Hi, we've got a job from an integrator that sets up food delivery trials, each one fitted to a single customer's site. They need a small wheeled robot to carry a takeaway bag across paved yards, about 20 robots a year. The site's own laser scanners on the walls follow it and send it speed and turn commands over Wi-Fi. It still has to notice things close ahead and at its front corners, and measure its own travel.

The bag weighs up to 2 kg on a 200 x 200 mm base. I want 0.5 m/s on the level, laden climbs of 3 degrees, and 5 mm paving lips taken from a standstill. It will hit the odd bollard at full speed and should survive that. It must turn round in a passage 750 mm wide, and it parks on level ground under a counter: 560 mm long, 370 wide and 240 high, bag off. One person lifts it into a van, so 7 kg empty at most. Two hours on a charge; reckon on 30 W on average for everything. Outdoors, dry weather only.

The integrator supplies the computer (100 x 79 mm board, four M3 holes on 86 x 58, 9 to 20 V) and the stereo camera (90 x 25 x 25 mm, two M3 threads in its back, 45 apart). They want to swap the computer without stripping the robot, and to bolt on their own brackets on site with hand tools and no drilling. Anyone standing next to it must be able to stop it by hand, even if the computer has hung, and letting go must not start it again. They also want to disconnect the battery and change its fuse without taking anything off.

**Design reasoning**

**Turning in the passage**

I aim for 6 kg empty, so 8 kg or 78 N laden. On 3 degrees the slope takes 78 x 0.052 = 4.1 N, and I allow 5 % of the weight, 3.9 N, for rolling. That is 4 N a wheel if two wheels drive.

The 750 mm passage decides the layout. Car steering with a 255 mm wheelbase and 35 degrees of lock turns the middle of the rear axle on 364 mm. With a 306 mm track the outer rear wheel runs on 517 mm, so it can't turn round in one go. Four fixed wheels steered by skidding do turn on the spot, but scrubbing costs 0.8 x 78 x 0.255 / 2 = 8 N m. Over the same track that is 26 N a side, or 2 N m on a 76 mm wheel radius, more than a motor of sensible size gives. I take two driven wheels and one castor behind. The trailing castor is the farthest point from the turning centre at 323 mm, so the robot turns in a 645 mm circle. Three wheels also all stay on the ground without suspension.

The wheels are 152 mm. Climbing needs 4 N x 0.076 m = 0.30 N m each. A 5 mm lip from standstill needs the wheel's load times its distance from the edge: 31 N x 27 mm = 0.84 N m. A 37 mm gearmotor with a 131:1 gearbox is rated at 0.44 N m and stalls at 1.77. The drive board limits it to 1.2 N m, which still clears the lip. It runs free at 80 rpm, 0.64 m/s, and on the slope at about 0.64 x (1 - 0.30 / 1.77) = 0.53 m/s. Its encoder gives 64 x 131.25 = 8,400 counts a wheel turn, or 0.057 mm each.

A wheel straight on the gearbox shaft would be shorter, but every lip would load the gearbox's own bearings. I give each wheel an 8 mm stainless axle in two flanged 608 bearings, driven through a jaw coupling rated at 2 N m. For a bad landing I take the whole 8 kg on one wheel at 3 g, 235 N. The weakest section is the axle's cross hole, 9 mm from the tyre's middle: 235 x 9 / 18 mm³ = 118 MPa, against about 240 MPa yield.

One milled 6061 block carries both motor and bearings, with pilot and seat finished in one set-up so that the shafts line up. Two dowels 42 mm apart, with 0.1 mm play in the floor, hold the toe to 0.14 degrees. The two trains lie in line with 4 mm between their encoder caps, and that sets the width: 334 mm over the wheel screws.

**Getting under the counter**

The castor is 100 mm high. A flat chassis on top of it would put the deck's screws at about 275 mm, over the 240 limit. So the chassis is one 3 mm sheet of 5052, bent twice: a floor with its top at 45 mm, a riser, and a shelf at 123 mm with the castor beneath on 20 mm spacers. The battery lies low in the floor, the controller box sits over it on 70 mm pillars, the deck's screws end at 217 mm and the strap buckles lying on it at 224.

The battery needs a hatch, which leaves the floor about 104 mm of metal beside the cradle's screw holes. The castor carries 17 N laden, say 45 N over a lip, on a 245 mm lever: 11 N m / 156 mm³ = 71 MPa at most, against about 190 MPa yield.

Battery, box and castor all lie behind the axle, and the deck's middle is 45 mm behind it, so the bag doesn't tip the robot forward. I estimate the empty centre of mass at 57 mm behind the axle.

**Brackets that nobody has drawn yet**

A folded or welded frame would be simpler, but each site's bracket would then need drilling. I use 20 x 20 T-slot profile: four posts, a 240 mm square top and a bar across the tail shelf. The outer slots of the side rails stay free for drop-in nuts, but for the bag straps' four places. Twelve folded gussets join the corners. The deck is 4 mm polycarbonate. With 20 N at the middle of a 200 mm span it sags about 1.1 mm, and its 5 mm holes let it grow in the sun.

A bollard stops the robot but not the bag, which carries 0.25 J at 0.5 m/s. Held by its weight alone, at a friction of 0.3, it would slide 0.25 J / 6 N = 42 mm, and the deck reaches only 20 mm beyond it. So two buckled straps cross over it from near the ends of the side rails. Drawn to 20 N at each of their four ends, they raise the grip to 0.3 x 100 = 30 N and cut the slide to 8 mm. The deck then bears 100 N and sags at most 1.1 x 100 / 20 = 5.5 mm, with 43 mm free above the controller lid's screws.

**Seeing things, and hitting them**

The camera hangs from the front rail on a plate, its axis at 182 mm. The computer stands ahead of the frame under a hood that ends at 150 mm, so only the view steeper than about 32 degrees downward is lost. Four ultrasonic sensors in the bumper look 22.5 and 45 degrees to each side.

At 0.5 m/s a laden robot carries 1 J. The printed bumper band lies between the chassis floor and a 1.5 mm aluminium plate. Cut to the band's own outline, both would meet a bollard or an ankle with their metal edges, so they end 6 mm behind its face. Screws 8 mm behind the face would leave their nuts 2 mm from the floor's edge. They stand 14 mm behind it, and a rib ties each screw's boss to the band's wall. The band has to pass the bump test alone.

The nose is 340 mm wide. At 318 mm the wheel screws would stand 8 mm outside it on each side, and a gatepost could catch a wheel.

**Battery, stop and leads**

Two hours at 30 W is 60 Wh. A 12.8 V, 6 Ah LiFePO4 pack holds 77 Wh and suits the computer's input directly. It sits in a cradle screwed on from below. Loading it from above would mean taking off deck, lid and box. The plug and the 10 A fuse are reached from behind, over the shelf.

A single stop button at the left rear would be awkward to reach from the front. A second one faces forward beside the left front post, 134 mm up, its head 73 mm behind the bumper's tip. Each has two contacts, in series with the other button's. One drops the relays, which cut the motors off and short their windings. The other clears a latch that disables the motor bridges. Only a new pulse from the controller sets that latch, so letting a button go starts nothing, and neither contact needs the computer.

The motors are fixed to the chassis, so no lead crosses a joint. Shelf leads pass the riser in grommets, and four screwed ties hold the bundles.

**Making and building 20 a year**

Nothing here earns a mould or a die. Aluminium sheet parts are laser-cut and, where needed, bent, profiles sawn, blocks milled, and round parts turned. Wheels, bumper, cradle and housings are sintered PA12, which allows hollow spokes and sensor seats without tooling. Tyres, castor, motors, couplings, bearings, sensors, switches and straps are bought.

The drive units are built on the bench and set down on their dowels. Castor, tail fittings, box, computer stand and bumper follow, then the frame with its camera and front stop button, screwed from below. The computer and its hood slide in from the front under the camera, held by four screws reached through the floor, and come out the same way. Boards and lid go in through the frame's top, then wheels, deck and straps, and the battery last.

**Check against the brief**

- Bag, 2 kg on 200 x 200: met by calculation; it fits, with 211 mm clear between the deck's washers, and the straps hold it. To be tried in the bump test.
- 0.5 m/s, 3 degrees and 5 mm lips: met by calculation, at 8.4 kg laden too, where the lip takes 0.84 x 8.4 / 8 = 0.88 N m; to be tested.
- Turning in 750 mm: met, 645 mm.
- Parking space: 513 x 340 x 224 mm with the castor trailing; met only if the brakes add no more than 370 - 340 = 30 mm to the width.
- 7 kg: about 6.4 kg by estimate, without the brakes, the deck's rim and any raised stop button, which leaves 0.6 kg for them all; to be weighed with them.
- Two hours: 77 / 30 = 2.6 h without the brakes; met only if holding them off takes no more than 77 / 2 - 30 = 8 W; to be tested, since 30 W is an assumption.
- Bumping at full speed: to be tested.
- Sensing ahead and at the corners: sensors placed, but no ultrasonic one looks straight ahead, and at the bumper's tip the hood hides all below 128 mm from the camera. Whether a post fits in that gap has to be worked out from the beam widths, and a fifth sensor added if it does; coverage to be tested.
- Own travel: counted to 0.057 mm; wheel slip to be tested.
- Wi-Fi commands: the computer takes them; a stop when they cease isn't shown, and has to be written and tested.
- Computer, camera, brackets, plug and fuse access: met, with holes on 86 x 58 mm and 45 mm apart, free slots for M4 nuts, and plug and fuse in reach over the shelf; only the fuse's own push-on cap comes off.
- Hand stop: not yet met on a climb, nor for someone standing upright; then to be tested, both channels from each button on each robot.

Weak spots, open until changed or settled with the buyer:

- There is no holding brake. Stopped on 3 degrees, the shorted motors let it creep at up to 0.164 / 1.77 x 0.64 = 0.059 m/s, less with friction. It has to park on the level. To hold on a climb, each drive needs a spring-applied brake that the stop button sets; its size, current and width have to be worked out.
- Neither stop button is higher than 162 mm, so one has to stoop to it. It needs a raised button that folds down for parking, unless the buyer says that stooping will do.
- Nothing looks backward, so reversing has to be barred unless the site's scanners cover it, which the buyer must tell us.
- The deck has no rim, so the bag can slide off if its straps aren't drawn tight. It needs one, at most 240 - 214 = 26 mm high.
- The sides are open, so rain stops the trial, as the brief allows.
- The motor bridges' pin numbers and current-limit settings must be checked against their data sheets before the board is ordered.

Still to be drawn into the model:

- Brakes, and a nose widened by whatever they add: no release without them.
- The deck's rim, and the raised stop button and the fifth ultrasonic sensor if they're needed.

design.py (build123d, millimetres) builds the pieces and their assembly, and ends with product, the parts list, where each made piece names the folder of its shop programs. Its other words: bodies: what moves as one, the first standing still; joins: how the copies of a body hold; joints: a tree, each at 0 in the pose drawn; holds_by: the pair that keeps a setting, or hand, or load; rolls: how it runs on the floor; cables: drawn only; order: each copy with the way it comes from, and how far; show: about six seconds of the product at work; along: threaded on before the wire is fixed; carries: the load of its use; yearly: how many are made in a year; spec: the ratings, loads, sizes and flows of such a product; drives: what moves each axis; tools: tool points with their payload. Part 1 of 3:

FILE: design.py
"""Two-wheel delivery test robot: differential drive, tail castor, T-slot frame on a Z-bent chassis plate.

The origin lies on the floor under the middle of the axle; x is forward, y is to the left.
"""

import math

from build123d import *


UP, DOWN = (Align.CENTER, Align.CENTER, Align.MIN), (Align.CENTER, Align.CENTER, Align.MAX)
CLEAR = {3: 3.4, 4: 4.5, 5: 5.5, 8: 9}  # clearance holes by thread
PLATE_T, PLATE_R = 3, 4  # thick sheet and its inside bend radius
SHEET_T, SHEET_R = 1.5, 1.5  # thin sheet and its inside bend radius
WALL = 2.4  # printed walls
LEAD_IN = 0.5  # chamfer on spigots, bores and shaft ends

# Chassis plate
FLOOR_Z, FLOOR_HALF = 45, 135  # top of the floor, half its width
UNDER_Z = FLOOR_Z - PLATE_T
RISER_X = -180  # front face of the riser
SHELF_Z, TAIL_X, TAIL_HALF = 123, -295, 116  # top of the castor shelf, its rear edge and half its width there
TAPER_X = -195  # the shelf narrows from here
CORNER_R = 3
GROMMET_Y, GROMMET_Z = 80, 70  # leads pass the riser
FLOOR_TIE, RISER_TIE_Z = (50, 60), 104  # where the leads are tied down
CLINCH_HOLE, CLINCH_SHANK, CLINCH_D, CLINCH_H = 5.4, 0.9, 7.9, 2  # M4 self-clinching nut

# Frame: 20 x 20 T-slot profile, slot 5
PROFILE, PROFILE_R = 20, 1.5
SLOT_W, SLOT_LIP, SLOT_DEEP, SLOT_ROOM, SLOT_RIB, CORE_D = 5, 1.8, 6.3, 11.5, 1.8, 4.2
FRAME, FRAME_FRONT, REAR_INSET = 240, 75, 10  # square top frame; the rear posts stand in from its end
POST_L = 145
POST_THREAD = 12
CROSS_L = FRAME - 2 * PROFILE
FRAME_X = FRAME_FRONT - FRAME / 2
POST_XS, POST_Y = (FRAME_FRONT - PROFILE / 2, FRAME_FRONT - FRAME + REAR_INSET + PROFILE / 2), (FRAME - PROFILE) / 2
RAIL_UNDER = FLOOR_Z + POST_L
RAIL_Z, RAIL_TOP = RAIL_UNDER + PROFILE / 2, RAIL_UNDER + PROFILE
GUSSET, GUSSET_H, GUSSET_RELIEF, GUSSET_HOLE = 32, 18, 4.5, 20  # leg, flange height, flange's start, screw from the corner
TAIL_BAR_L, TAIL_BAR_PITCH = 220, 160
DECK_T, DECK_R, DECK_HOLE, DECK_PITCH = 4, 4, 5, FRAME - PROFILE
STRAP_X, STRAP_W, STRAP_T, BUCKLE = 90, 25, 1.5, (40, 32, 8)  # the bag straps' ends from the deck's middle, their webbing and buckle
WASHER_T, WAVE_WASHER_T, CASTOR_WASHER_T = 0.8, 0.5, 1.6

# Wheel
WHEEL_D, TYRE_W, TRACK = 152, 22, 306
AXLE_Z = WHEEL_D / 2
RIM_D, RIM_BORE, RIM_BED_D, RIM_BED_W = 138, 126, 135, 16  # the tyre's foot lies in a bed between two flanges
TYRE_SHOULDER, TREAD_GROOVE_W, TREAD_GROOVE_DEEP, TREAD_GROOVE_PITCH = 3, 1.6, 1.2, 6.5
TYRE_BORE, TYRE_LIP_D = 131, RIM_D + 0.4  # its foot, stretched by 3 % on to the bed, grips with about 8 N m; its lips lie over the flanges
WINDOWS, WINDOW_R0, WINDOW_R1, WINDOW_ANGLE, WINDOW_CORNER = 8, 32, 59, 19, 2
WHEEL_FACE, WHEEL_WEB, WHEEL_BOSS_D, WHEEL_SEAT = 9, 3, 40, -3  # from the tyre's middle; the spokes are hollow behind
CAP_D, CAP_T, BOLT_CIRCLE = 56, 3, 22
HUB_D, HUB_L, SPIGOT_D, SPIGOT_L = 32, 12, 12, 4
PRINT_PLAY = 0.3

# Drive train, from the wheel inward; y of the left side
HUB_Y = TRACK / 2 + WHEEL_SEAT - HUB_L
AXLE_D, AXLE_SLIP_D, AXLE_FLAT, COLLAR_D, COLLAR_L = 8, 7.98, 7.5, 11, 2  # slides into bearings, hub and coupling
PIN_D, PIN_L, PIN_WALL, PIN_SLOT = 3, 24, 0.6, 0.36  # ISO 8752 spring pin through hub and axle
BEARING_D, BEARING_W, BEARING_FLANGE_D, BEARING_FLANGE, BEARING_INNER_D = 22, 7, 25, 1.5, 12.5  # F608-2RS
BLOCK_W, BLOCK_T, BLOCK_TOP = 40, 20, 17  # width; thickness of the wall with the bearings, and its top above the axle
MOTOR_WALL, MOTOR_WALL_TOP, BLOCK_BASE, BLOCK_R = 5, 25, 8, 3  # the wall that carries the motor, and the base between the two
SEAT_D = BEARING_D - 0.02  # 22 N7, a light press in aluminium
BLOCK_HOLES, BLOCK_HOLES_Z, BLOCK_THREAD, BLOCK_DRILL = (28, 42), 33, 11, 14  # the foot's screws, and their middle from the motor's face
DOWEL_D, DOWEL_L, DOWEL_SEAT, DOWEL_REAM, DOWEL_HOLE = 4, 10, 3.99, 9, 4.1  # tight in the block, free in the floor; they set the wheel's toe
KEY_HOLE = 5  # lets a straight driver through to the motor's screws
DROP = AXLE_Z - FLOOR_Z  # the axle above the floor plate
OUTER_BEARING_Y = HUB_Y - COLLAR_L
BLOCK_Y = OUTER_BEARING_Y - BEARING_FLANGE - BLOCK_T
INNER_BEARING_Y = BLOCK_Y - BEARING_FLANGE
END_PLAY, GROOVE_D, GROOVE_W, CIRCLIP_T = 0.2, 7.6, 0.9, 0.8  # groove to DIN 471
COUPLING_D, COUPLING_L, COUPLING_HUB, COUPLING_SCREW = 20, 25, 8, 4  # jaws and spider lie between the hubs
SHAFT_IN, COUPLING_GAP = COUPLING_HUB - 0.5, 2.5  # each shaft ends short of the spider; the coupling from the inner bearing
COUPLING_Y = INNER_BEARING_Y - COUPLING_GAP - COUPLING_L
AXLE_Y, AXLE_L = COUPLING_Y + COUPLING_L - SHAFT_IN, 50
PIN_Z = HUB_Y + HUB_L / 2 - AXLE_Y
GROOVE_Z = INNER_BEARING_Y - END_PLAY - GROOVE_W - AXLE_Y
COLLAR_Z = OUTER_BEARING_Y - AXLE_Y
SET_SCREW_L = 6
GEARBOX_D, GEARBOX_L, MOTOR_D, MOTOR_L, ENCODER_L = 36.8, 26.5, 34.5, 30, 12.5  # 37D gearmotor
MOTOR_OFFSET, MOTOR_CIRCLE, MOTOR_THREAD = 7, 31, 3.5
MOTOR_BOSS_D, MOTOR_BOSS_L, SHAFT_D, SHAFT_L, SHAFT_FLAT, SHAFT_FLAT_L = 12, 6.5, 6, 22, 5.4, 12
MOTOR_BOSS_PLAY = 0.04  # the gearbox's boss in the block's 12 H7 pilot
MOTOR_Y = COUPLING_Y + SHAFT_IN - SHAFT_L  # the gearbox's face
BLOCK_L = BLOCK_Y + BLOCK_T - MOTOR_Y

# Tail
CASTOR_X, SPACER_D, SPACER_BORE = -255, 16, 8.5
SWITCH_AT = (-215, -68)
STOP_AT = (-210, 82)  # its head stands well above the tail bar
FRONT_STOP_AT, STOP_PLATE, STOP_PLATE_PITCH = (78, 134), (60, 36), 20  # y and z of the second stop button, which looks forward; its plate on the left front post
SOCKET_AT = (118, 98)  # y and z of the charge socket, which looks backward from the riser, sheltered by the shelf
SWITCH_HOLE, STOP_HOLE, SOCKET_HOLE = 12.2, 22.3, 12.2
SWITCH_NUT, SWITCH_NUT_H = 14, 2

# Bumper
NOSE_X, NOSE_R, NOSE_HALF, NOSE_END = 190, 200, 170, 83  # tip, radius in plan, half width (covers the wheel screws), rear ends
METAL_BACK = 6  # the floor and the bumper plate end this far behind the band's face
NOSE_CENTRE = NOSE_X - NOSE_R
BAND_H, BAND_T, BAND_BOSS_D, BUMPER_PLATE_W = 33.5, 3, 10, 20
BUMPER_SCREW_R, BUMPER_SCREW_ANGLES = 186, (11.25, 33.75, 56.25)
SONAR_ANGLES, SONAR_PITCH, SONAR_PORT, SONAR_R = (-45, -22.5, 22.5, 45), 26, 16.5, 187  # SONAR_R: the sensor board's seat
SONAR_BOARD, SONAR_CAN_D, SONAR_CAN_L, SONAR_HOLES, SONAR_PAD_W, SONAR_PILOT = (45, 20), 16, 12, (41, 16), 48, 1.7
SONAR_CRYSTAL, SONAR_CRYSTAL_Y, SONAR_PLUG_Y, SONAR_TAIL = (11, 4.5, 3.5), -7, 5, 2  # what stands on the board's front between the cans
SONAR_RELIEF = (SONAR_PITCH, 24, 4.5)  # room for it in the seat
SONAR_Z = FLOOR_Z + BAND_H / 2
PCB_T = 1.6

# Depth camera
CAMERA_W, CAMERA_H, CAMERA_DEEP, CAMERA_Z, CAMERA_PITCH = 90, 25, 25, 182, 45
CAMERA_TONGUE, FASCIA_CORNER = (60, 7), 42  # the plate's tongue behind the camera, and the length of its slanted corners

# Computer and its cage
CAGE_X, CAGE_L, STAND_W, HOOD_W, HOOD_TOP = 113, 84, 100, 96, 150
COMPUTER_Z, COMPUTER_BOARD = 114, (79, 100)
COMPUTER_HOLES, STAND_FEET = (58, 86), (72, 64)
HOOD_ACCESS = 8  # holes in the floor under the hood's screws
STAND_H, STAND_R, STAND_BOSS_H = COMPUTER_Z - FLOOR_Z, 8, 3
SIDE_ARCH, FRONT_ARCH, ARCH_BEVEL = (48, 52), (50, 48), 10  # width and height of the stand's arches
STAND_WINDOW, STAND_WINDOW_AT = (14, 16), (34, 53)  # in the front, at the upper left
HOOD_H, HOOD_R, HOOD_SHOULDER = HOOD_TOP - COMPUTER_Z - PCB_T, 4, 7
HOOD_SIDE_WINDOW = [(-24, 0), (20, 0), (20, 19), (-2, 28), (-21, 28), (-24, 25)]
HOOD_END_WINDOW = (77, 31)
BOSS_D = 8
INSERT_D, INSERT_L = {3: 4, 4: 5}, {3: 5, 4: 6}  # heat-set inserts by thread

# Battery, controller box and boards
BATTERY_X, BATTERY = -88, (94, 151, 65)  # the usual 12 V 7 Ah case, lying on its side with its terminals to the rear
TERMINAL_Y, TERMINAL_PITCH, TERMINAL_RISE, TERMINAL = -63, 45, 5, (0.8, 8, 6.3)  # F2 tabs at one end, one above the other
RECEPTACLE = (5.4, 21, 9.4)  # fully insulated push-on
CONTACT_GRIP = 0.04  # by which a sprung contact is narrower than its tab or blade
CRADLE_T, CRADLE_H, CRADLE_PLAY, CRADLE_WALLS, CRADLE_PITCH = 4, 22, 0.8, (32, 130), (96, 172)  # screwed on from below
GUARD_GAP, GUARD_YS, GUARD_H = 11, (-70, 30), 67  # the cradle's wall round the terminals: from the case, its ends, its height
GUARD_NOTCH, GUARD_NOTCH_Y = (14, 18), -24  # the leads leave it here
HOLDER_Y, HOLDER_Z = 14, 30  # the fuse holder's screw on the guard
HATCH_X, HATCH, HATCH_RELIEF, HATCH_R = -101, (132, 155), (36, 160), 6  # the battery passes the floor with its leads and fuse on
TRAY_LAP = 4  # the cradle laps over the hatch's ends
PILLAR_D, PILLAR_L, PILLAR_PITCH, PILLAR_THREAD, PILLAR_DRILL = 8, 70, (60, 166), 11, 14
PAD, PAD_T, PAD_Y = (70, 16), 6, 62  # soft foam over and under each end of the battery, squeezed by a third
BOX_X, BOX, BOX_FLOOR, BOX_R = -86, (108, 180, 47), 3, 4
BOX_Z = FLOOR_Z + PILLAR_L
BATTERY_Z = (UNDER_Z + BOX_Z - BATTERY[2]) / 2
FRONT_NOTCHES, REAR_NOTCHES = [(0, 132, 30), (0, 20, 40)], [(-45, 22, 20), (30, 14, 20)]  # y, width and depth of the cable ways
DRAIN, DRAIN_PITCH = 4, (92, 164)  # in the box's floor, beside the battery
VENTS, VENT, VENT_PITCH, VENT_X, VENT_Z = 5, (3, 20), 8, -14, 24
LID_T, LID_RIM, LID_NOSE = 3, 3.3, 8  # thickness, overhang at the sides and at the front
TAB_X, TAB_W, TAB_H, TAB_SCREW_ZS = 39, 28, 46, (16, 39)  # the lid's side tabs
LID_SCREW = (16, 85)  # clear of the frame, for a straight driver
BOARD, BOARD_R, BOARD_HOLE, BOARD_SEAT = (96, 130), 3, 3.2, 8
BOARD_HOLES = [(-43, -60), (-43, 60), (43, -60), (43, 60), (-6, 0)]
BOARD_Z = BOX_Z + BOARD_SEAT
IMU_AT, IMU_BOARD, IMU_PITCH = (-2, 77), (22, 16), 15
# Middle of each socket on the drive board, and the mouth of the battery's, which looks backward through the box's wall
SOCKETS = {"battery": (-51, -20), "charger": (-41, -50), "switch": (-41, -39.5), "stop": (-41, 30), "computer": (-8, 58), "imu": (8, 59),
           "right motor": (41, -32), "left motor": (41, 32), "right encoder": (41, -17), "left encoder": (41, 17),
           "sonar 1": (27, -59), "sonar 2": (41, -48), "sonar 3": (41, 48), "sonar 4": (27, 59), "front stop": (27, 40)}

WASHERS = {4: (9, 4.3), 8: (16, 8.4)}  # ISO 7089: outside and bore
# ISO 7380 button heads: diameter, height, key
BUTTON_HEAD = {3: (5.7, 1.65, 2), 4: (7.6, 2.2, 2.5), 5: (9.5, 2.75, 3), 8: (14, 4.4, 5)}

# Catalogue units
NUT_L, NUT_W, NUT_B, NUT_EDGE, NUT_NECK, NUT_RIB, NUT_END, NUT_BALL, NUT_OUT = 11.5, 8, 3.7, 2.4, 4.8, 0.8, 4, 2, 0.8  # T-slot nut
CASTOR_D, CASTOR_W, CASTOR_H, CASTOR_TRAIL = 75, 25, 100, 30
CASTOR_PLATE, CASTOR_HOLES, CASTOR_HOLE, CASTOR_T = (77, 67), (61.5, 51.5), 8.2, 2.5
CASTOR_HUB, CASTOR_AXLE, CASTOR_RACE, CASTOR_RACE_H = 32, 8, 50, 9
SPACER_L = SHELF_Z - PLATE_T - CASTOR_H
STOP_D, STOP_COLLAR, STOP_COLLAR_H, STOP_HEAD, STOP_HEAD_H, STOP_RISE, STOP_TRAVEL = 22, 29.5, 11, 40, 19, 39, 5
STOP_NECK, STOP_NUT, STOP_NUT_H, STOP_DEEP, STOP_BLOCK, STOP_WIRE_Z = 13, 29, 6, 47, (10, 38), -39
SWITCH_D, SWITCH_BUSH, SWITCH_CASE, SWITCH_PIVOT, SWITCH_LEVER, SWITCH_TIP, SWITCH_TILT = 12, 12, (29, 17.5, 20), 7.8, 17.5, 6, 13
SWITCH_TAG_XS, SWITCH_TAG = (-9.5, 0), (0.8, 6.3, 8)
SOCKET_PIN, SOCKET_MOUTH, SOCKET_FLANGE, SOCKET_FLANGE_H, SOCKET_NECK, SOCKET_FLATS = 2.45, 6.3, 13.8, 2, 12, 11
SOCKET_L, SOCKET_DEEP, SOCKET_NUT, SOCKET_NUT_H, SOCKET_TAG, SOCKET_TAG_Y = 14, 10, 14, 4.3, (2.2, 0.4, 4.5), 4
XT60, XT60_SHELL, XT60_NOSE, XT60_GRIP, XT60_WALL, XT60_PITCH, XT60_PIN = (15.5, 8.2), 13, 8, 16, 0.9, 7.2, 3.5
XT60_LEGS, XT60_LEG, XT60_TAIL, XT60_HOLE = 16.4, 2.5, 2.6, 2.7  # the board socket's legs: from its mouth, their diameter and length, their holes
HOLDER, HOLDER_LUG, HOLDER_LUG_T, HOLDER_RISE, HOLDER_LEAD = (24, 20, 12), 9, 2, 8, 5  # in-line fuse holder; its body from the screw, its leads from the body's foot
HOLDER_CAP, HOLDER_CAP_LAP, HOLDER_CAP_WALL = 17, 5, 1
FUSE, FUSE_BLADE, FUSE_PITCH = (10.9, 8.8, 3.8), (2.8, 7.5, 0.8), 8.1  # mini blade fuse, ISO 8820-3
NUT_PANEL = 2  # the panel that the catalogue draws its nuts for
GROMMET_HOLE, GROMMET_BORE, GROMMET_D, GROMMET_FLANGE, GROMMET_L, GROMMET_BARB = 12.7, 9.5, 14.7, 1.6, 8.7, 0.5  # snap-in bush
TIE_BUNDLE, TIE_W, TIE_T, TIE_HEAD, TIE_HOLE, TIE_EYE_T = 6, 3.6, 1.2, (6.4, 8.8, 4.6), 4.4, 1.8  # cable tie with a screw eye
TIE_RISE, TIE_REACH = (TIE_BUNDLE + TIE_T + TIE_HEAD[0]) / 2, TIE_BUNDLE / 2 + TIE_HEAD[2] + TIE_HOLE  # the bundle from the seat and from the screw
CIRCLIP_LUG, CIRCLIP_B, CIRCLIP_HOLE, CIRCLIP_WIDE, CIRCLIP_GAP = 3.2, 1.5, 1.2, 2.4, 1.8


def polar(radius, angle):
    return radius * math.cos(math.radians(angle)), radius * math.sin(math.radians(angle))


def grid(pitch, x=0, y=0):
    """The four corners of a hole pattern about (x, y)."""
    return [(x + i * pitch[0] / 2, y + j * pitch[1] / 2) for i in (-1, 1) for j in (-1, 1)]


def nose_x(radius, y):
    """Where a circle about the nose's centre reaches y."""
    return NOSE_CENTRE + math.sqrt(radius**2 - y**2)


def sonar_plane(angle):
    """A sensor's seat: z looks outward and y up."""
    x, y = polar(SONAR_R, angle)
    return Plane((NOSE_CENTRE + x, y, SONAR_Z), x_dir=(*polar(1, angle + 90), 0), z_dir=(*polar(1, angle), 0))


POSTS = [(x, side * POST_Y) for x in POST_XS for side in (-1, 1)]
BUMPER_SCREWS = [(NOSE_CENTRE + x, side * y) for side in (-1, 1) for x, y in (polar(BUMPER_SCREW_R, a) for a in BUMPER_SCREW_ANGLES)]
BLOCK_SCREWS = [(side * x, side * y) for side in (-1, 1) for x, y in grid(BLOCK_HOLES, y=MOTOR_Y + BLOCK_HOLES_Z)]
DOWEL_ZS = [BLOCK_HOLES_Z + i * BLOCK_HOLES[1] / 2 for i in (-1, 1)]
DOWELS = [(0, side * (MOTOR_Y + z)) for side in (-1, 1) for z in DOWEL_ZS]
MOTOR_HOLES = [(x, MOTOR_OFFSET + y) for x, y in (polar(MOTOR_CIRCLE / 2, 60 * k) for k in range(6))]
MOTOR_SCREWS = MOTOR_HOLES[:4]  # the other two lie behind the coupling
KEY_HOLES = [(x, y) for x, y in MOTOR_SCREWS if y < BLOCK_TOP]
WHEEL_SCREWS = [polar(BOLT_CIRCLE / 2, 45 + 90 * k) for k in range(4)]
PILLARS, STAND_SCREWS, CASTOR_BOLTS = grid(PILLAR_PITCH, BATTERY_X), grid(STAND_FEET, CAGE_X), grid(CASTOR_HOLES[::-1], CASTOR_X)
TAIL_BAR_SCREWS = [(CASTOR_X, side * TAIL_BAR_PITCH / 2) for side in (-1, 1)]
DECK_SCREWS = grid((DECK_PITCH, DECK_PITCH))
SONAR_SCREWS = [(-SONAR_HOLES[0] / 2, SONAR_HOLES[1] / 2), (SONAR_HOLES[0] / 2, -SONAR_HOLES[1] / 2)]
CRADLE_SCREWS = grid(CRADLE_PITCH, BATTERY_X)
CLINCHES = BUMPER_SCREWS + [(FLOOR_TIE[0], side * (FLOOR_TIE[1] + TIE_REACH)) for side in (-1, 1)]
RISER_CLINCHES = [(side * (GROMMET_Y - TIE_REACH), RISER_TIE_Z) for side in (-1, 1)]
FLOOR_HOLES = {CLEAR[5]: POSTS, CLEAR[4]: BLOCK_SCREWS + PILLARS + STAND_SCREWS, CLINCH_HOLE: CLINCHES + CRADLE_SCREWS, DOWEL_HOLE: DOWELS, HOOD_ACCESS: grid(COMPUTER_HOLES, CAGE_X)}
RISER_HOLES = {GROMMET_HOLE: [(side * GROMMET_Y, GROMMET_Z) for side in (-1, 1)], CLINCH_HOLE: RISER_CLINCHES, SOCKET_HOLE: [SOCKET_AT]}
SHELF_HOLES = [*((at, CLEAR[8]) for at in CASTOR_BOLTS), *((at, CLEAR[4]) for at in TAIL_BAR_SCREWS), (SWITCH_AT, SWITCH_HOLE), (STOP_AT, STOP_HOLE)]
BATTERY_PADS = (SOCKETS["battery"][0] + XT60_LEGS, SOCKETS["battery"][1])
TERMINAL_ZS = [(BATTERY[2] + i * TERMINAL_PITCH) / 2 for i in (1, -1)]  # plus, minus
GUARD_X = -BATTERY[0] / 2 - GUARD_GAP - WALL  # the guard's back, from the battery's middle
HOLDER_SEAT = Plane((GUARD_X, HOLDER_Y, HOLDER_Z), x_dir=(0, -1, 0), z_dir=(-1, 0, 0))


# Chassis and frame


def nose_outline(inset=0):
    """The bumper in plan: an arc between two short straight ends."""
    radius, half = NOSE_R - inset, NOSE_HALF - inset
    with BuildSketch(mode=Mode.PRIVATE) as nose:
        with BuildLine():
            Polyline((nose_x(radius, half), half), (NOSE_END, half), (NOSE_END, -half), (nose_x(radius, half), -half))
            ThreePointArc((nose_x(radius, half), -half), (NOSE_CENTRE + radius, 0), (nose_x(radius, half), half))
        make_face()
        fillet(nose.vertices().group_by(Axis.X)[-1], 4 * CORNER_R - inset)
    return nose.sketch


def chassis_outline(stretch=0):
    """The chassis plate in plan; in the flat its shelf lies further back by stretch."""
    nose = nose_outline(METAL_BACK)
    with BuildSketch(mode=Mode.PRIVATE) as plan:
        side = [(NOSE_END + 1, FLOOR_HALF), (TAPER_X - stretch, FLOOR_HALF), (TAIL_X - stretch, TAIL_HALF)]
        Polygon(*side, *[(x, -y) for x, y in reversed(side)], align=None)
        add(nose)
        fillet([v for v in plan.vertices() if abs(v.X - NOSE_END) < 0.01 or abs(v.X - TAIL_X + stretch) < 0.01], CORNER_R)
        with Locations((HATCH_X, 0)):
            RectangleRounded(*HATCH, HATCH_R, mode=Mode.SUBTRACT)
        with Locations((BATTERY_X, 0)):
            RectangleRounded(*HATCH_RELIEF, 1.5, mode=Mode.SUBTRACT)
    return plan.sketch


def make_chassis_plate():
    back, shelf_under = RISER_X - PLATE_T, SHELF_Z - PLATE_T
    outline = chassis_outline()
    with BuildPart() as plate:
        with BuildSketch(Plane.XZ) as side:
            Polygon((NOSE_X + 1, UNDER_Z), (NOSE_X + 1, FLOOR_Z), (RISER_X, FLOOR_Z), (RISER_X, SHELF_Z), (TAIL_X - 1, SHELF_Z),
                    (TAIL_X - 1, shelf_under), (back, shelf_under), (back, UNDER_Z), align=None)
            for corners, radius in ((((RISER_X, FLOOR_Z), (back, shelf_under)), PLATE_R), (((back, UNDER_Z), (RISER_X, SHELF_Z)), PLATE_R + PLATE_T)):
                fillet([v for v in side.vertices() if (round(v.X), round(v.Y)) in corners], radius)
        extrude(amount=NOSE_HALF + 1, both=True)
        extrude(outline, amount=SHELF_Z + 1, dir=(0, 0, 1), mode=Mode.INTERSECT)
        for d, places in FLOOR_HOLES.items():
            with Locations(*places):
                Hole(d / 2)
        for at, d in SHELF_HOLES:
            with Locations(at):
                Hole(d / 2)
        with Locations(Plane.YZ.offset(RISER_X)):
            for d, places in RISER_HOLES.items():
                with Locations(*places):
                    Hole(d / 2, 2 * PLATE_T)
    return plate.part


def profile_points():
    """The outline of the T-slot section, counter-clockwise, as (x, y, corner radius)."""
    face, lip, floor = PROFILE / 2, PROFILE / 2 - SLOT_LIP, PROFILE / 2 - SLOT_DEEP
    rib = SLOT_RIB / math.sqrt(2)
    wing = [(floor, floor - rib), (SLOT_ROOM / 2 + rib, SLOT_ROOM / 2), (lip, SLOT_ROOM / 2), (lip, SLOT_W / 2), (face, SLOT_W / 2)]
    points = [(x, -y, 0) for x, y in reversed(wing)] + [(x, y, 0) for x, y in wing] + [(face, face, PROFILE_R)]
    for _ in range(3):
        points += [(-y, x, r) for x, y, r in points[-11:]]
    return points


def make_profile(length, tapped=False):
    with BuildPart() as bar:
        with BuildSketch() as section:
            Polygon(*[(x, y) for x, y, _ in profile_points()], align=None)
            fillet([v for v in section.vertices() if min(abs(v.X), abs(v.Y)) > PROFILE / 2 - 0.01], PROFILE_R)
            Circle(CORE_D / 2, mode=Mode.SUBTRACT)
        extrude(amount=length)
        if tapped:
            Cylinder(2.5, POST_THREAD, align=UP, mode=Mode.SUBTRACT)  # M5 in the core
    return bar.part


def make_post():
    return make_profile(POST_L, tapped=True)


def make_side_rail():
    return make_profile(FRAME)


def make_cross_rail():
    return make_profile(CROSS_L)


def make_tail_bar():
    return make_profile(TAIL_BAR_L)


def make_gusset():
    """A triangular web with a flange folded up along each leg."""
    bend = SHEET_T + SHEET_R
    with BuildPart() as gusset:
        with BuildSketch():
            Polygon((GUSSET_RELIEF, bend), (GUSSET, bend), (bend, GUSSET), (bend, GUSSET_RELIEF), align=None)
        extrude(amount=SHEET_T)
        for plane, way in ((Plane.YZ, 1), (Plane.XZ, -1)):
            with BuildSketch(plane.offset(way * GUSSET_RELIEF)):
                with BuildLine():
                    Polyline((0, bend), (0, GUSSET_H), (SHEET_T, GUSSET_H), (SHEET_T, bend))
                    RadiusArc((SHEET_T, bend), (bend, SHEET_T), -SHEET_R)
                    Line((bend, SHEET_T), (bend, 0))
                    RadiusArc((bend, 0), (0, bend), bend)
                make_face()
            extrude(amount=GUSSET - GUSSET_RELIEF, dir=plane.z_dir * way)
        for plane in (Plane.YZ, Plane.XZ):
            with Locations(plane):
                with Locations((GUSSET_HOLE, PROFILE / 2)):
                    Cylinder(CLEAR[4] / 2, 2 * bend, mode=Mode.SUBTRACT)
    return gusset.part


def make_deck():
    with BuildPart() as deck:
        with BuildSketch():
            RectangleRounded(FRAME, FRAME, DECK_R)
        extrude(amount=DECK_T)
        with Locations(*DECK_SCREWS):
            Hole(DECK_HOLE / 2)  # wide, so that the plastic can grow in the sun
    return deck.part


def make_camera_plate():
    """A fascia between the front posts, from which the camera hangs; the origin is on the camera's axis."""
    rise = RAIL_Z - CAMERA_Z
    top, under = rise + PROFILE / 2, rise - PROFILE / 2
    half = [(CAMERA_TONGUE[0] / 2, -CAMERA_TONGUE[1]), (CAMERA_TONGUE[0] / 2, under), (CROSS_L / 2 - FASCIA_CORNER, under),
            (CROSS_L / 2 - CORNER_R, under - GUSSET), (CROSS_L / 2, under - GUSSET), (CROSS_L / 2, top - 0.5)]
    with BuildPart() as plate:
        with BuildSketch() as outline:
            Polygon(*half, *[(-x, y) for x, y in reversed(half)], align=None)
            fillet(outline.vertices(), 1.5)
            for y, thread in ((0, 3), (rise, 4)):
                with Locations((-CAMERA_PITCH / 2, y), (CAMERA_PITCH / 2, y)):
                    Circle(CLEAR[thread] / 2, mode=Mode.SUBTRACT)
        extrude(amount=PLATE_T)
    return plate.part


def make_stop_plate():
    """Carries the front stop button beside the left front post; the origin is on the button's axis."""
    with BuildPart() as plate:
        with BuildSketch():
            with Locations((POST_Y + PROFILE / 2 - FRONT_STOP_AT[0], 0)):
                RectangleRounded(*STOP_PLATE, CORNER_R, align=(Align.MAX, Align.CENTER))
            Circle(STOP_HOLE / 2, mode=Mode.SUBTRACT)
            with Locations(*[(POST_Y - FRONT_STOP_AT[0], i * STOP_PLATE_PITCH / 2) for i in (-1, 1)]):
                Circle(CLEAR[4] / 2, mode=Mode.SUBTRACT)
        extrude(amount=PLATE_T)
    return plate.part


def make_strap(way, rise=0):
    """A bag strap drawn tight over the empty deck, with an eyelet at each end; way is its slant, and rise lifts it over the other strap."""
    half, edge, top = STRAP_W / 2 * math.hypot(2 * STRAP_X, FRAME) / FRAME, FRAME / 2 + STRAP_T, rise + STRAP_T
    with BuildPart() as strap:
        with BuildSketch(Plane.XY.offset(rise)):
            Polygon((-way * STRAP_X - half, -edge), (-way * STRAP_X + half, -edge), (way * STRAP_X + half, edge), (way * STRAP_X - half, edge), align=None)
        extrude(amount=STRAP_T)
        with Locations((way * STRAP_X / 2, FRAME / 4, rise)):
            Box(*BUCKLE, rotation=(0, 0, math.degrees(math.atan2(FRAME, 2 * way * STRAP_X))), align=UP)
        with Locations(*[(i * way * STRAP_X, i * (edge - STRAP_T / 2), top) for i in (-1, 1)]):
            Box(STRAP_W, STRAP_T, top + DECK_T + PROFILE - 2, align=DOWN)
        with Locations(*[(i * way * STRAP_X, i * edge, -DECK_T - PROFILE / 2) for i in (-1, 1)]):
            Cylinder(CLEAR[4] / 2, 4 * STRAP_T, rotation=(90, 0, 0), mode=Mode.SUBTRACT)
    return strap.part


def make_castor_spacer():
    with BuildPart() as spacer:
        Cylinder(SPACER_D / 2, SPACER_L, align=UP)
        chamfer(spacer.edges().filter_by(GeomType.CIRCLE), LEAD_IN)
        Hole(SPACER_BORE / 2)
    return spacer.part


# Drive: each piece's z is the axle, pointing outward, and its y is up


def make_bearing_block():
    """Two walls on one base: the motor's pilot and the bearings' seat are bored in line. The origin is on the gearbox's face."""
    base, inner = BLOCK_BASE - DROP, BLOCK_L - BLOCK_T
    with BuildPart() as block:
        with BuildSketch(Plane.YZ) as side:
            Polygon((-DROP, 0), (MOTOR_WALL_TOP, 0), (MOTOR_WALL_TOP, MOTOR_WALL), (base, MOTOR_WALL), (base, inner), (BLOCK_TOP, inner), (BLOCK_TOP, BLOCK_L), (-DROP, BLOCK_L), align=None)
            fillet(side.vertices().group_by(Axis.X)[1], BLOCK_R)
        extrude(amount=BLOCK_W / 2, both=True)
        Hole(MOTOR_BOSS_D / 2)
        with Locations((0, 0, BLOCK_L)):
            Cylinder(SEAT_D / 2, BLOCK_T, align=DOWN, mode=Mode.SUBTRACT)  # one seat for both bearings
        chamfer([e for e in block.edges().filter_by(GeomType.CIRCLE) if e.radius > BLOCK_R + 1 and abs(e.arc_center.Z - MOTOR_WALL) > 1], LEAD_IN)
        with Locations(*MOTOR_SCREWS):
            Cylinder(CLEAR[3] / 2, MOTOR_WALL, align=UP, mode=Mode.SUBTRACT)
        with Locations(*[(x, y, BLOCK_L) for x, y in KEY_HOLES]):
            Cylinder(KEY_HOLE / 2, BLOCK_T, align=DOWN, mode=Mode.SUBTRACT)
        with Locations(Plane.XZ.offset(DROP)):
            with Locations(*grid(BLOCK_HOLES, y=BLOCK_HOLES_Z)):
                Hole(2, BLOCK_THREAD)
                Hole(3.3 / 2, BLOCK_DRILL)
            with Locations(*[(0, z) for z in DOWEL_ZS]):
                Hole(DOWEL_SEAT / 2, DOWEL_REAM)
                Hole(3.8 / 2, DOWEL_REAM + 2)
    return block.part


def axle_outline():
    """Half the axle's section as (radius, z): one slip-fit diameter, with a circlip groove and a collar."""
    slip, collar, groove = AXLE_SLIP_D / 2, COLLAR_D / 2, GROOVE_D / 2
    return [(slip - LEAD_IN, 0), (slip, LEAD_IN), (slip, GROOVE_Z), (groove, GROOVE_Z), (groove, GROOVE_Z + GROOVE_W), (slip, GROOVE_Z + GROOVE_W),
            (slip, COLLAR_Z), (collar, COLLAR_Z), (collar, COLLAR_Z + COLLAR_L), (slip, COLLAR_Z + COLLAR_L), (slip, AXLE_L - LEAD_IN), (slip - LEAD_IN, AXLE_L)]


def make_axle():
    with BuildPart() as axle:
        with BuildSketch(Plane.XZ):
            Polygon((0, 0), *axle_outline(), (0, AXLE_L), align=None)
        revolve(axis=Axis.Z)
        with Locations((0, AXLE_FLAT - AXLE_D / 2, 0)):
            Box(AXLE_D, 2, SHAFT_IN, align=(Align.CENTER, Align.MIN, Align.MIN), mode=Mode.SUBTRACT)  # for the coupling's set screw
        with Locations(Location((0, 0, PIN_Z), (-90, 0, 0))):
            Hole(PIN_D / 2)
    return axle.part


def make_wheel_hub():
    with BuildPart() as hub:
        Cylinder(HUB_D / 2, HUB_L, align=UP)
        Cylinder(SPIGOT_D / 2, HUB_L + SPIGOT_L, align=UP)
        chamfer([e for e in hub.edges().filter_by(GeomType.CIRCLE) if e.radius > SPIGOT_D or e.arc_center.Z > HUB_L + 1], LEAD_IN)
        Hole(AXLE_D / 2)
        chamfer(hub.edges().group_by(Axis.Z)[0].sort_by(SortBy.RADIUS)[0], LEAD_IN)
        with Locations(*WHEEL_SCREWS):
            Hole(2)
        with Locations(Location((0, 0, HUB_L / 2), (-90, 0, 0))):
            Hole(PIN_D / 2)
    return hub.part


def make_hub_cap():
    with BuildPart() as cap:
        Cylinder(CAP_D / 2, CAP_T, align=UP)
        Cylinder(SPIGOT_D / 2, SPIGOT_L, align=DOWN)
        chamfer(cap.edges().group_by(Axis.Z)[0] + cap.edges().group_by(Axis.Z)[-1], LEAD_IN)
        with Locations(*WHEEL_SCREWS):
            Hole(CLEAR[4] / 2)
    return cap.part


def make_wheel():
    edge, bed = TYRE_W / 2, RIM_BED_W / 2
    with BuildSketch() as window:
        Polygon(polar(WINDOW_R0, -WINDOW_ANGLE / 2), polar(WINDOW_R1, -WINDOW_ANGLE / 2), polar(WINDOW_R1, WINDOW_ANGLE / 2), polar(WINDOW_R0, WINDOW_ANGLE / 2), align=None)
        fillet(window.vertices(), WINDOW_CORNER)
    with BuildSketch() as pocket:
        reach = 180 / WINDOWS - WINDOW_ANGLE / 2
        Polygon(polar(WHEEL_BOSS_D / 2 + 1, -reach), polar(RIM_BORE / 2, -reach), polar(RIM_BORE / 2, reach), polar(WHEEL_BOSS_D / 2 + 1, reach), align=None)
        offset(amount=-WALL, kind=Kind.INTERSECTION)
        fillet(pocket.vertices(), 1.5)
    with BuildPart() as wheel:
        with BuildSketch(Plane.XZ):
            Polygon((0, WHEEL_SEAT), (HUB_D / 2 + 1, WHEEL_SEAT), (HUB_D / 2 + 1, -WHEEL_FACE), (RIM_BORE / 2, -WHEEL_FACE), (RIM_BORE / 2 + 2, -edge), (RIM_D / 2, -edge),
                    (RIM_D / 2, -bed), (RIM_BED_D / 2, -bed), (RIM_BED_D / 2, bed), (RIM_D / 2, bed), (RIM_D / 2, edge), (RIM_BORE / 2 + 2, edge), (RIM_BORE / 2, WHEEL_FACE), (0, WHEEL_FACE), align=None)
        revolve(axis=Axis.Z)
        Hole((SPIGOT_D + PRINT_PLAY) / 2)
        chamfer(wheel.edges().filter_by(GeomType.CIRCLE).filter_by(lambda e: e.radius < SPIGOT_D), LEAD_IN)
        with BuildSketch():
            with PolarLocations(0, WINDOWS, 180 / WINDOWS):
                add(window.sketch)
        extrude(amount=edge, both=True, mode=Mode.SUBTRACT)
        with BuildSketch(Plane.XY.offset(WHEEL_FACE - WHEEL_WEB)):
            with PolarLocations(0, WINDOWS):
                add(pocket.sketch)
        extrude(amount=-TYRE_W, mode=Mode.SUBTRACT)
        with Locations(*WHEEL_SCREWS):
            Hole(CLEAR[4] / 2)
    return wheel.part


# Bumper


def make_bumper_band():
    outside, inside = nose_outline(), nose_outline(BAND_T)
    with BuildPart() as band:
        with BuildSketch():
            add(outside)
            add(inside, mode=Mode.SUBTRACT)
            with Locations((NOSE_CENTRE, 0)):
                for angle in SONAR_ANGLES:
                    with PolarLocations(SONAR_R, 1, angle):
                        Rectangle(NOSE_R - SONAR_R - BAND_T + 1, SONAR_PAD_W, align=(Align.MIN, Align.CENTER))  # sensor seats
                for angle in [side * a for side in (-1, 1) for a in BUMPER_SCREW_ANGLES]:
                    with PolarLocations(BUMPER_SCREW_R, 1, angle):
                        Rectangle(NOSE_R - BUMPER_SCREW_R - BAND_T + 1, BAND_BOSS_D + 2, align=(Align.MIN, Align.CENTER))  # ribs from the bosses to the wall
            with Locations(*BUMPER_SCREWS):
                Circle(BAND_BOSS_D / 2 + 1)
                Circle(CLEAR[4] / 2, mode=Mode.SUBTRACT)
        extrude(amount=BAND_H)
        with Locations(*[Pos(0, 0, -FLOOR_Z) * sonar_plane(angle).location for angle in SONAR_ANGLES]):
            with GridLocations(SONAR_PITCH, 0, 2, 1):
                Cylinder(SONAR_PORT / 2, 2 * (NOSE_R - SONAR_R + 1), mode=Mode.SUBTRACT)
            Box(*SONAR_RELIEF, align=UP, mode=Mode.SUBTRACT)
            with Locations(*SONAR_SCREWS):
                Cylinder(SONAR_PILOT / 2, 7, align=UP, mode=Mode.SUBTRACT)
    return band.part


def make_bumper_plate():
    outside = nose_outline(METAL_BACK)
    with BuildPart() as plate:
        with BuildSketch() as plan:
            add(outside)
            with Locations((NOSE_CENTRE, 0)):
                Circle(NOSE_R - BUMPER_PLATE_W, mode=Mode.SUBTRACT)
            fillet(plan.vertices().group_by(Axis.X)[0], CORNER_R)
            with Locations(*BUMPER_SCREWS):
                Circle(CLEAR[4] / 2, mode=Mode.SUBTRACT)
        extrude(amount=SHEET_T)
    return plate.part


# Printed housings


def arch(width, height):
    """An opening with bevelled top corners, standing on its sketch's x axis."""
    with BuildSketch(mode=Mode.PRIVATE) as opening:
        Rectangle(width, height, align=(Align.CENTER, Align.MIN))
        chamfer(opening.vertices().group_by(Axis.Y)[-1], ARCH_BEVEL)
    return opening.sketch


def make_computer_stand():
    top = STAND_H - STAND_BOSS_H
    side_arch, front_arch = arch(*SIDE_ARCH), arch(*FRONT_ARCH)
    with BuildPart() as stand:
        with BuildSketch():
            RectangleRounded(CAGE_L, STAND_W, STAND_R)
        extrude(amount=top)
        with BuildSketch():
            RectangleRounded(CAGE_L - 2 * WALL, STAND_W - 2 * WALL, STAND_R - WALL)
        extrude(amount=top - LID_T, mode=Mode.SUBTRACT)
        with BuildSketch():
            RectangleRounded(COMPUTER_HOLES[0], COMPUTER_HOLES[1] - 2 * BOSS_D, STAND_R)  # air under the board
        extrude(amount=top, mode=Mode.SUBTRACT)
        for plane, opening in ((Plane.XZ, side_arch), (Plane.YZ, front_arch)):
            with BuildSketch(plane):
                add(opening)
            extrude(amount=STAND_W, both=True, mode=Mode.SUBTRACT)
        with BuildSketch(Plane.YZ.offset(CAGE_L / 2)):
            with Locations(STAND_WINDOW_AT):
                RectangleRounded(*STAND_WINDOW, CORNER_R)
        extrude(amount=-WALL, mode=Mode.SUBTRACT)
        with Locations(*grid(STAND_FEET)):
            Cylinder(INSERT_D[4], INSERT_L[4] + 3, align=UP)
            Cylinder(INSERT_D[4] / 2, INSERT_L[4] + 3, align=UP, mode=Mode.SUBTRACT)
        with Locations(*[(x, y, top) for x, y in grid(COMPUTER_HOLES)]):
            Cylinder(BOSS_D / 2 - 0.5, STAND_BOSS_H, align=UP)
            Cylinder(CLEAR[3] / 2, 2 * STAND_BOSS_H + 2, mode=Mode.SUBTRACT)
    return stand.part


def make_computer_hood():
    with BuildPart() as hood:
        for inset, mode in ((0, Mode.ADD), (WALL, Mode.SUBTRACT)):
            with BuildSketch(Plane.YZ) as section:
                Rectangle(HOOD_W - 2 * inset, HOOD_H - inset, align=(Align.CENTER, Align.MIN))
                fillet(section.vertices().group_by(Axis.Y)[-1], HOOD_SHOULDER - inset)
            extrude(amount=CAGE_L / 2 - inset, both=True, mode=mode)
        with Locations(*grid(COMPUTER_HOLES)):
            Cylinder(BOSS_D / 2, HOOD_H - HOOD_SHOULDER / 2 - 0.5, align=UP)
            Cylinder(INSERT_D[3] / 2, INSERT_L[3] + 2, align=UP, mode=Mode.SUBTRACT)
        with BuildSketch(Plane.XZ):
            Polygon(*HOOD_SIDE_WINDOW, align=None)
        extrude(amount=HOOD_W, both=True, mode=Mode.SUBTRACT)
        with BuildSketch(Plane.YZ) as window:
            Rectangle(*HOOD_END_WINDOW, align=(Align.CENTER, Align.MIN))
            fillet(window.vertices().group_by(Axis.Y)[-1], HOOD_R)
        extrude(amount=CAGE_L, both=True, mode=Mode.SUBTRACT)
    return hood.part


def make_battery_cradle():
    """A tray under the floor, whose walls reach up through the hatch round the battery. The tall guard keeps the terminals off the hatch's edge, and carries the fuse."""
    length, width = (size + 2 * CRADLE_PLAY + WALL for size in BATTERY[:2])
    stop = (WALL - length) / 2
    with BuildPart() as cradle:
        with BuildSketch():
            with Locations((HATCH_X - BATTERY_X, 0)):
                RectangleRounded(HATCH[0] + 2 * TRAY_LAP, HATCH[1], BOSS_D)
            Rectangle(CRADLE_WALLS[0], width + WALL)
            with GridLocations(CRADLE_PITCH[0], 0, 2, 1):
                SlotCenterToCenter(CRADLE_PITCH[1], 2 * BOSS_D, rotation=90)
            with Locations(*grid(CRADLE_PITCH)):
                Circle(CLEAR[4] / 2, mode=Mode.SUBTRACT)
        extrude(amount=-CRADLE_T)
        with BuildSketch():
            with Locations((length / 2, 0)):
                Rectangle(WALL, CRADLE_WALLS[1])
            with Locations((stop, GUARD_YS[1])):
                Rectangle(WALL, CRADLE_WALLS[1] / 2 - GUARD_YS[1], align=(Align.MAX, Align.MIN))
            with GridLocations(0, width, 1, 2):
                Rectangle(CRADLE_WALLS[0], WALL)
        extrude(amount=CRADLE_H)
        chamfer(cradle.edges().group_by(Axis.Z)[-1], LEAD_IN)
        with BuildSketch():
            with Locations((stop, sum(GUARD_YS) / 2)):
                for inset, mode in ((0, Mode.ADD), (WALL, Mode.SUBTRACT)):
                    Rectangle(stop - GUARD_X - inset, GUARD_YS[1] - GUARD_YS[0] - 2 * inset, align=(Align.MAX, Align.CENTER), mode=mode)
        extrude(amount=GUARD_H)
        chamfer(cradle.edges().group_by(Axis.Z)[-1], LEAD_IN)
        with BuildSketch(Plane.YZ.offset(GUARD_X)):
            with Locations((GUARD_NOTCH_Y, GUARD_H)):
                RectangleRounded(GUARD_NOTCH[0], 2 * GUARD_NOTCH[1], CORNER_R)
        extrude(amount=WALL, mode=Mode.SUBTRACT)
        with Locations(HOLDER_SEAT):
            Cylinder(BOSS_D / 2, INSERT_L[3] + 3, align=DOWN)
            Cylinder(INSERT_D[3] / 2, INSERT_L[3] + 1.5, align=DOWN, mode=Mode.SUBTRACT)
    return cradle.part


def make_pillar():
    with BuildPart() as pillar:
        Cylinder(PILLAR_D / 2, PILLAR_L, align=UP)
        chamfer(pillar.edges().filter_by(GeomType.CIRCLE), LEAD_IN)
        with Locations(Location((0, 0, 0), (180, 0, 0)), (0, 0, PILLAR_L)):
            Hole(2, PILLAR_THREAD)
            Hole(3.3 / 2, PILLAR_DRILL)
    return pillar.part


def make_battery_pad():
    with BuildPart() as pad:
        with BuildSketch():
            RectangleRounded(*PAD, CORNER_R)
        extrude(amount=PAD_T)
    return pad.part


def tab_screw_planes():
    """Where the lid's side screws enter the box, z outward."""
    return [Plane((TAB_X, side * BOX[1] / 2, z), x_dir=(1, 0, 0), z_dir=(0, side, 0)) for side in (-1, 1) for z in TAB_SCREW_ZS]


LID_SCREWS = [(LID_SCREW[0], side * LID_SCREW[1]) for side in (-1, 1)]
IMU_SCREWS = [(IMU_AT[0] + i * IMU_PITCH / 2, IMU_AT[1]) for i in (-1, 1)]


def make_controller_box():
    length, width, height = BOX
    with BuildPart() as box:
        with BuildSketch():
            RectangleRounded(length, width, BOX_R)
        extrude(amount=height)
        with BuildSketch(Plane.XY.offset(BOX_FLOOR)):
            RectangleRounded(length - 2 * WALL, width - 2 * WALL, BOX_R - WALL)
        extrude(amount=height, mode=Mode.SUBTRACT)
        for way, notches in ((1, FRONT_NOTCHES), (-1, REAR_NOTCHES)):
            with BuildSketch(Plane.YZ.offset(way * length / 2)):
                for y, wide, deep in notches:
                    with Locations((y, height)):
                        RectangleRounded(wide, 2 * deep, 2 * CORNER_R)
            extrude(amount=WALL + 1, both=True, mode=Mode.SUBTRACT)
        with BuildSketch(Plane.YZ.offset(-length / 2)):
            with Locations((SOCKETS["battery"][1], BOARD_SEAT + PCB_T + XT60[1] / 2)):
                RectangleRounded(XT60[0] + 2, XT60[1] + 2, 1)  # the battery's plug passes the wall
        extrude(amount=WALL, mode=Mode.SUBTRACT)
        with BuildSketch(Plane.XZ):
            with Locations((VENT_X, VENT_Z)):
                with GridLocations(VENT_PITCH, 0, VENTS, 1):
                    SlotOverall(VENT[1], VENT[0], rotation=90)
        extrude(amount=width, both=True, mode=Mode.SUBTRACT)
        with Locations(*BOARD_HOLES, *IMU_SCREWS):
            Cylinder(BOSS_D / 2, BOARD_SEAT, align=UP)
        with Locations(*LID_SCREWS):
            Cylinder(BOSS_D / 2, height, align=UP)
        with Locations(*tab_screw_planes()):
            Cylinder(BOSS_D / 2, INSERT_L[3] + 3, align=DOWN)
        with Locations(*[(x, y, BOARD_SEAT) for x, y in BOARD_HOLES + IMU_SCREWS], *[(x, y, height) for x, y in LID_SCREWS], *tab_screw_planes()):
            Cylinder(INSERT_D[3] / 2, INSERT_L[3] + 1.5, align=DOWN, mode=Mode.SUBTRACT)
        with Locations(*grid(PILLAR_PITCH, BATTERY_X - BOX_X)):
            Cylinder(CLEAR[4] / 2, BOX_FLOOR, align=UP, mode=Mode.SUBTRACT)
        with Locations(*grid(DRAIN_PITCH)):
            Cylinder(DRAIN / 2, BOX_FLOOR, align=UP, mode=Mode.SUBTRACT)
    return box.part


def make_controller_lid():
    length, width, height = BOX
    with BuildPart() as lid:
        with BuildSketch():
            with Locations((LID_NOSE / 2, 0)):
                RectangleRounded(length + LID_NOSE, width + 2 * LID_RIM, BOX_R)
        extrude(amount=LID_T)
        for side in (-1, 1):
            with BuildSketch(Plane.XZ.offset(side * (width / 2 + LID_RIM))) as tab:
                with Locations((TAB_X, 0)):
                    Rectangle(TAB_W, TAB_H, align=(Align.CENTER, Align.MAX))
                fillet(tab.vertices().group_by(Axis.Y)[0], 2 * CORNER_R)
                with Locations(*[(TAB_X, z - height) for z in TAB_SCREW_ZS]):
                    Circle(CLEAR[3] / 2, mode=Mode.SUBTRACT)
            extrude(amount=-side * (LID_RIM - PRINT_PLAY))
        with Locations(*LID_SCREWS):
            Hole(CLEAR[3] / 2)
    return lid.part


def make_drive_board():
    with BuildPart() as board:
        with BuildSketch():
            RectangleRounded(*BOARD, BOARD_R)
        extrude(amount=PCB_T)
        with Locations(*BOARD_HOLES):
            Hole(BOARD_HOLE / 2)
        with Locations(BATTERY_PADS):
            with GridLocations(0, XT60_PITCH, 1, 2):
                Hole(XT60_HOLE / 2)
    return board.part


# Bought units


def make_gearmotor():
    with BuildPart() as motor:
        with Locations((0, MOTOR_OFFSET, 0)):
            Cylinder(GEARBOX_D / 2, GEARBOX_L, align=DOWN)
            Cylinder(MOTOR_D / 2, GEARBOX_L + MOTOR_L, align=DOWN)
        Cylinder((MOTOR_BOSS_D - MOTOR_BOSS_PLAY) / 2, MOTOR_BOSS_L, align=UP)
        chamfer(motor.edges().group_by(Axis.Z)[-1], 1)
        Cylinder(SHAFT_D / 2 + 0.03, 2 * MOTOR_BOSS_L, mode=Mode.SUBTRACT)
        with Locations(*MOTOR_HOLES):
            Hole(1.5, MOTOR_THREAD + 0.5)
    return motor.part


def make_encoder():
    """The capped Hall encoder on the motor's rear shaft, with its six-way socket on top."""
    with BuildPart() as encoder:
        with Locations((0, MOTOR_OFFSET, -GEARBOX_L - MOTOR_L)):
            Cylinder(MOTOR_D / 2, ENCODER_L, align=DOWN)
            fillet(encoder.edges().group_by(Axis.Z)[0], 2)
            with Locations((0, MOTOR_D / 2 - 2, -ENCODER_L / 2)):
                Box(16, 8, 6)
    return encoder.part


def make_gearmotor_shaft():
    with BuildPart() as shaft:
        with Locations((0, 0, SHAFT_L)):
            Cylinder(SHAFT_D / 2, SHAFT_L + MOTOR_BOSS_L - 0.1, align=DOWN)
        chamfer(shaft.edges().group_by(Axis.Z)[-1], LEAD_IN)
        with Locations((0, SHAFT_FLAT - SHAFT_D / 2, SHAFT_L)):
            Box(SHAFT_D, SHAFT_D, SHAFT_FLAT_L, align=(Align.CENTER, Align.MIN, Align.MAX), mode=Mode.SUBTRACT)
    return shaft.part


def make_coupling():
    # Two hubs and their closed elastomer spider as one solid
    with BuildPart() as coupling:
        Cylinder(COUPLING_D / 2, COUPLING_L, align=UP)
        Cylinder(SHAFT_D / 2 + 0.01, COUPLING_HUB, align=UP, mode=Mode.SUBTRACT)
        with Locations((0, 0, COUPLING_L)):
            Hole(AXLE_D / 2, COUPLING_HUB)
        chamfer(coupling.edges().group_by(Axis.Z)[0] + coupling.edges().group_by(Axis.Z)[-1], LEAD_IN)
        with Locations((0, 0, COUPLING_L / 2)):
            with PolarLocations(COUPLING_D / 2, 4, 45):
                Box(1, 3.5, COUPLING_L - 2 * COUPLING_HUB, mode=Mode.SUBTRACT)  # the spider's legs lie back between the jaws
        with Locations(*[Location((0, 0, z), (-90, 0, 0)) for z in (COUPLING_SCREW, COUPLING_L - COUPLING_SCREW)]):
            Cylinder(2, COUPLING_D, align=UP, mode=Mode.SUBTRACT)
    return coupling.part


def make_bearing_outer_ring():
    with BuildPart() as ring:
        Cylinder(BEARING_D / 2, BEARING_W, align=DOWN)
        chamfer(ring.edges().group_by(Axis.Z)[0], 0.3)
        Cylinder(BEARING_FLANGE_D / 2, BEARING_FLANGE, align=DOWN)
        with Locations((0, 0, 0), (0, 0, -BEARING_W)):
            Cylinder(BEARING_D / 2 - 1.5, 0.8, mode=Mode.SUBTRACT)  # the seals lie back from the faces
        Hole(BEARING_INNER_D / 2 + 0.05)
    return ring.part


def make_bearing_inner_ring():
    with BuildPart() as ring:
        Cylinder(BEARING_INNER_D / 2, BEARING_W, align=DOWN)
        Hole(AXLE_D / 2)
        chamfer(ring.edges().filter_by(GeomType.CIRCLE).group_by(SortBy.RADIUS)[0], 0.3)
    return ring.part


def make_circlip():
    inner, across = GROOVE_D / 2, CIRCLIP_GAP / 2 + CIRCLIP_WIDE / 2
    with BuildPart() as ring:
        with BuildSketch() as flat:
            with Locations((0, 0.2 * CIRCLIP_B)):
                Circle(inner + 0.8 * CIRCLIP_B)
            with Locations((-across, -0.6 * inner), (across, -0.6 * inner)):
                Rectangle(CIRCLIP_WIDE, inner + CIRCLIP_LUG, align=(Align.CENTER, Align.MAX))
            Circle(inner + CIRCLIP_LUG, mode=Mode.INTERSECT)
            Circle(inner, mode=Mode.SUBTRACT)
            Rectangle(CIRCLIP_GAP, inner + 2 * CIRCLIP_LUG, align=(Align.CENTER, Align.MAX), mode=Mode.SUBTRACT)
            fillet(flat.vertices(), 0.15 * CIRCLIP_B)
            down = math.sqrt((inner + CIRCLIP_LUG - CIRCLIP_HOLE) ** 2 - across**2)
            with Locations((-across, -down), (across, -down)):
                Circle(CIRCLIP_HOLE / 2, mode=Mode.SUBTRACT)
        extrude(amount=CIRCLIP_T)
    return ring.part


def make_tyre():
    edge, bed, lip = TYRE_W / 2, RIM_BED_W / 2, TYRE_LIP_D / 2
    with BuildPart() as tyre:
        with BuildSketch(Plane.XZ) as section:
            Polygon((TYRE_BORE / 2, -bed), (lip, -bed), (lip, -edge), (WHEEL_D / 2, -edge), (WHEEL_D / 2, edge), (lip, edge), (lip, bed), (TYRE_BORE / 2, bed), align=None)
            fillet(section.vertices().group_by(Axis.X)[-1], TYRE_SHOULDER)
            with Locations((WHEEL_D / 2, -TREAD_GROOVE_PITCH / 2), (WHEEL_D / 2, TREAD_GROOVE_PITCH / 2)):
                SlotOverall(2 * TREAD_GROOVE_DEEP, TREAD_GROOVE_W, mode=Mode.SUBTRACT)
        revolve(axis=Axis.Z)
    return tyre.part

def make_castor_plate():
    with BuildPart() as plate:
        Box(*CASTOR_PLATE, CASTOR_T, align=DOWN)
        fillet(plate.edges().filter_by(Axis.Z), 2.5 * CASTOR_T)
        with Locations(*grid(CASTOR_HOLES)):
            Hole(CASTOR_HOLE / 2)
        with Locations((0, 0, -CASTOR_T)):  # upper ball race
            Cone(0.36 * CASTOR_RACE, 0.46 * CASTOR_RACE, 0.45 * CASTOR_RACE_H, rotation=(180, 0, 0), align=UP)
        floor = 2 * CASTOR_T + CASTOR_RACE_H
        with Locations((0, 0, -floor / 2 - 0.2)):  # king pin, riveted under the fork
            Cylinder(CASTOR_AXLE / 2 + 1, floor + 0.4 - CASTOR_T)
        with Locations((0, 0, -floor - 0.2)):
            Cone(0.8 * CASTOR_AXLE + 1, 0.6 * CASTOR_AXLE, 0.3 * CASTOR_AXLE, rotation=(180, 0, 0), align=UP)
        Cylinder(0.8 * CASTOR_AXLE, CASTOR_T, mode=Mode.SUBTRACT)
    return plate.part


def make_castor_fork():
    top, axle = -CASTOR_T - CASTOR_RACE_H, CASTOR_D / 2 - CASTOR_H
    with BuildPart() as fork:
        with BuildSketch(Plane.YZ):  # a crown and two legs
            with Locations((0, top - CASTOR_H)):
                RectangleRounded(CASTOR_HUB + 2 * CASTOR_T, 2 * CASTOR_H, 2.5 * CASTOR_T)
                RectangleRounded(CASTOR_HUB, 2 * CASTOR_H - 2 * CASTOR_T, 1.5 * CASTOR_T, mode=Mode.SUBTRACT)
        extrude(amount=2 * CASTOR_D, both=True)
        with BuildSketch(Plane.XZ):
            with Locations((-CASTOR_TRAIL, axle)):
                Circle(1.3 * CASTOR_AXLE)
            with Locations((0, top - CASTOR_RACE_H / 2)):
                Rectangle(CASTOR_RACE, CASTOR_RACE_H)
            make_hull()
        extrude(amount=CASTOR_D, both=True, mode=Mode.INTERSECT)
        with Locations((0, 0, top)):  # lower ball race
            Cone(CASTOR_RACE / 2, 0.46 * CASTOR_RACE, 0.5 * CASTOR_RACE_H, align=UP)
            Cylinder(CASTOR_AXLE / 2 + 1.1, 3 * CASTOR_RACE_H, mode=Mode.SUBTRACT)
        with Locations(Location((-CASTOR_TRAIL, 0, axle), (90, 0, 0))):
            Cylinder(CASTOR_AXLE / 2, CASTOR_HUB + 2 * CASTOR_T + 1.6 * CASTOR_AXLE)
        for side in (-1, 1):  # bolt head and nut
            with BuildSketch(Plane((-CASTOR_TRAIL, side * (CASTOR_HUB / 2 + CASTOR_T), axle), (1, 0, 0), (0, side, 0))):
                RegularPolygon(0.8 * CASTOR_AXLE, 6, major_radius=False)
            extrude(amount=0.65 * CASTOR_AXLE)
    return fork.part


def make_castor_wheel():
    axle = CASTOR_D / 2 - CASTOR_H
    with BuildPart() as wheel:
        with Locations(Location((-CASTOR_TRAIL, 0, axle), (90, 0, 0))):
            Cylinder(CASTOR_D / 2, CASTOR_W)
            fillet(wheel.edges().filter_by(GeomType.CIRCLE), 0.16 * CASTOR_W)
            with Locations((0, 0, -CASTOR_W / 2), (0, 0, CASTOR_W / 2)):
                Cylinder(0.38 * CASTOR_D, 0.06 * CASTOR_W, mode=Mode.SUBTRACT)
                Cylinder(0.33 * CASTOR_D, 0.6 * CASTOR_W, mode=Mode.SUBTRACT)
            Cylinder(0.9 * CASTOR_AXLE + 2, CASTOR_HUB - 0.4)
            Cylinder(CASTOR_AXLE / 2 + 0.1, 2 * CASTOR_HUB, mode=Mode.SUBTRACT)
    return wheel.part


def make_battery():
    thick, long, wide = TERMINAL
    with BuildPart() as battery:
        Box(*BATTERY, align=UP)
        fillet(battery.edges().filter_by(Axis.X), 3)
        with Locations(*[(-BATTERY[0] / 2, TERMINAL_Y, z) for z in TERMINAL_ZS]):
            Box(TERMINAL_RISE + thick / 2, thick, wide, align=(Align.MAX, Align.MAX, Align.CENTER))  # each tab rises from the case and is bent over
            with Locations((-TERMINAL_RISE, 0, 0)):
                Box(thick, long, wide, align=(Align.CENTER, Align.MIN, Align.CENTER))
    return battery.part


def make_receptacle():
    """Pushed on along -y; the origin is at the root of the tab."""
    along = (Align.CENTER, Align.MIN, Align.CENTER)
    with BuildPart() as receptacle:
        Box(*RECEPTACLE, align=along)
        fillet(receptacle.edges().filter_by(Axis.Y), 1.5)
        Box(TERMINAL[0] - CONTACT_GRIP, *TERMINAL[1:], align=along, mode=Mode.SUBTRACT)
    return receptacle.part
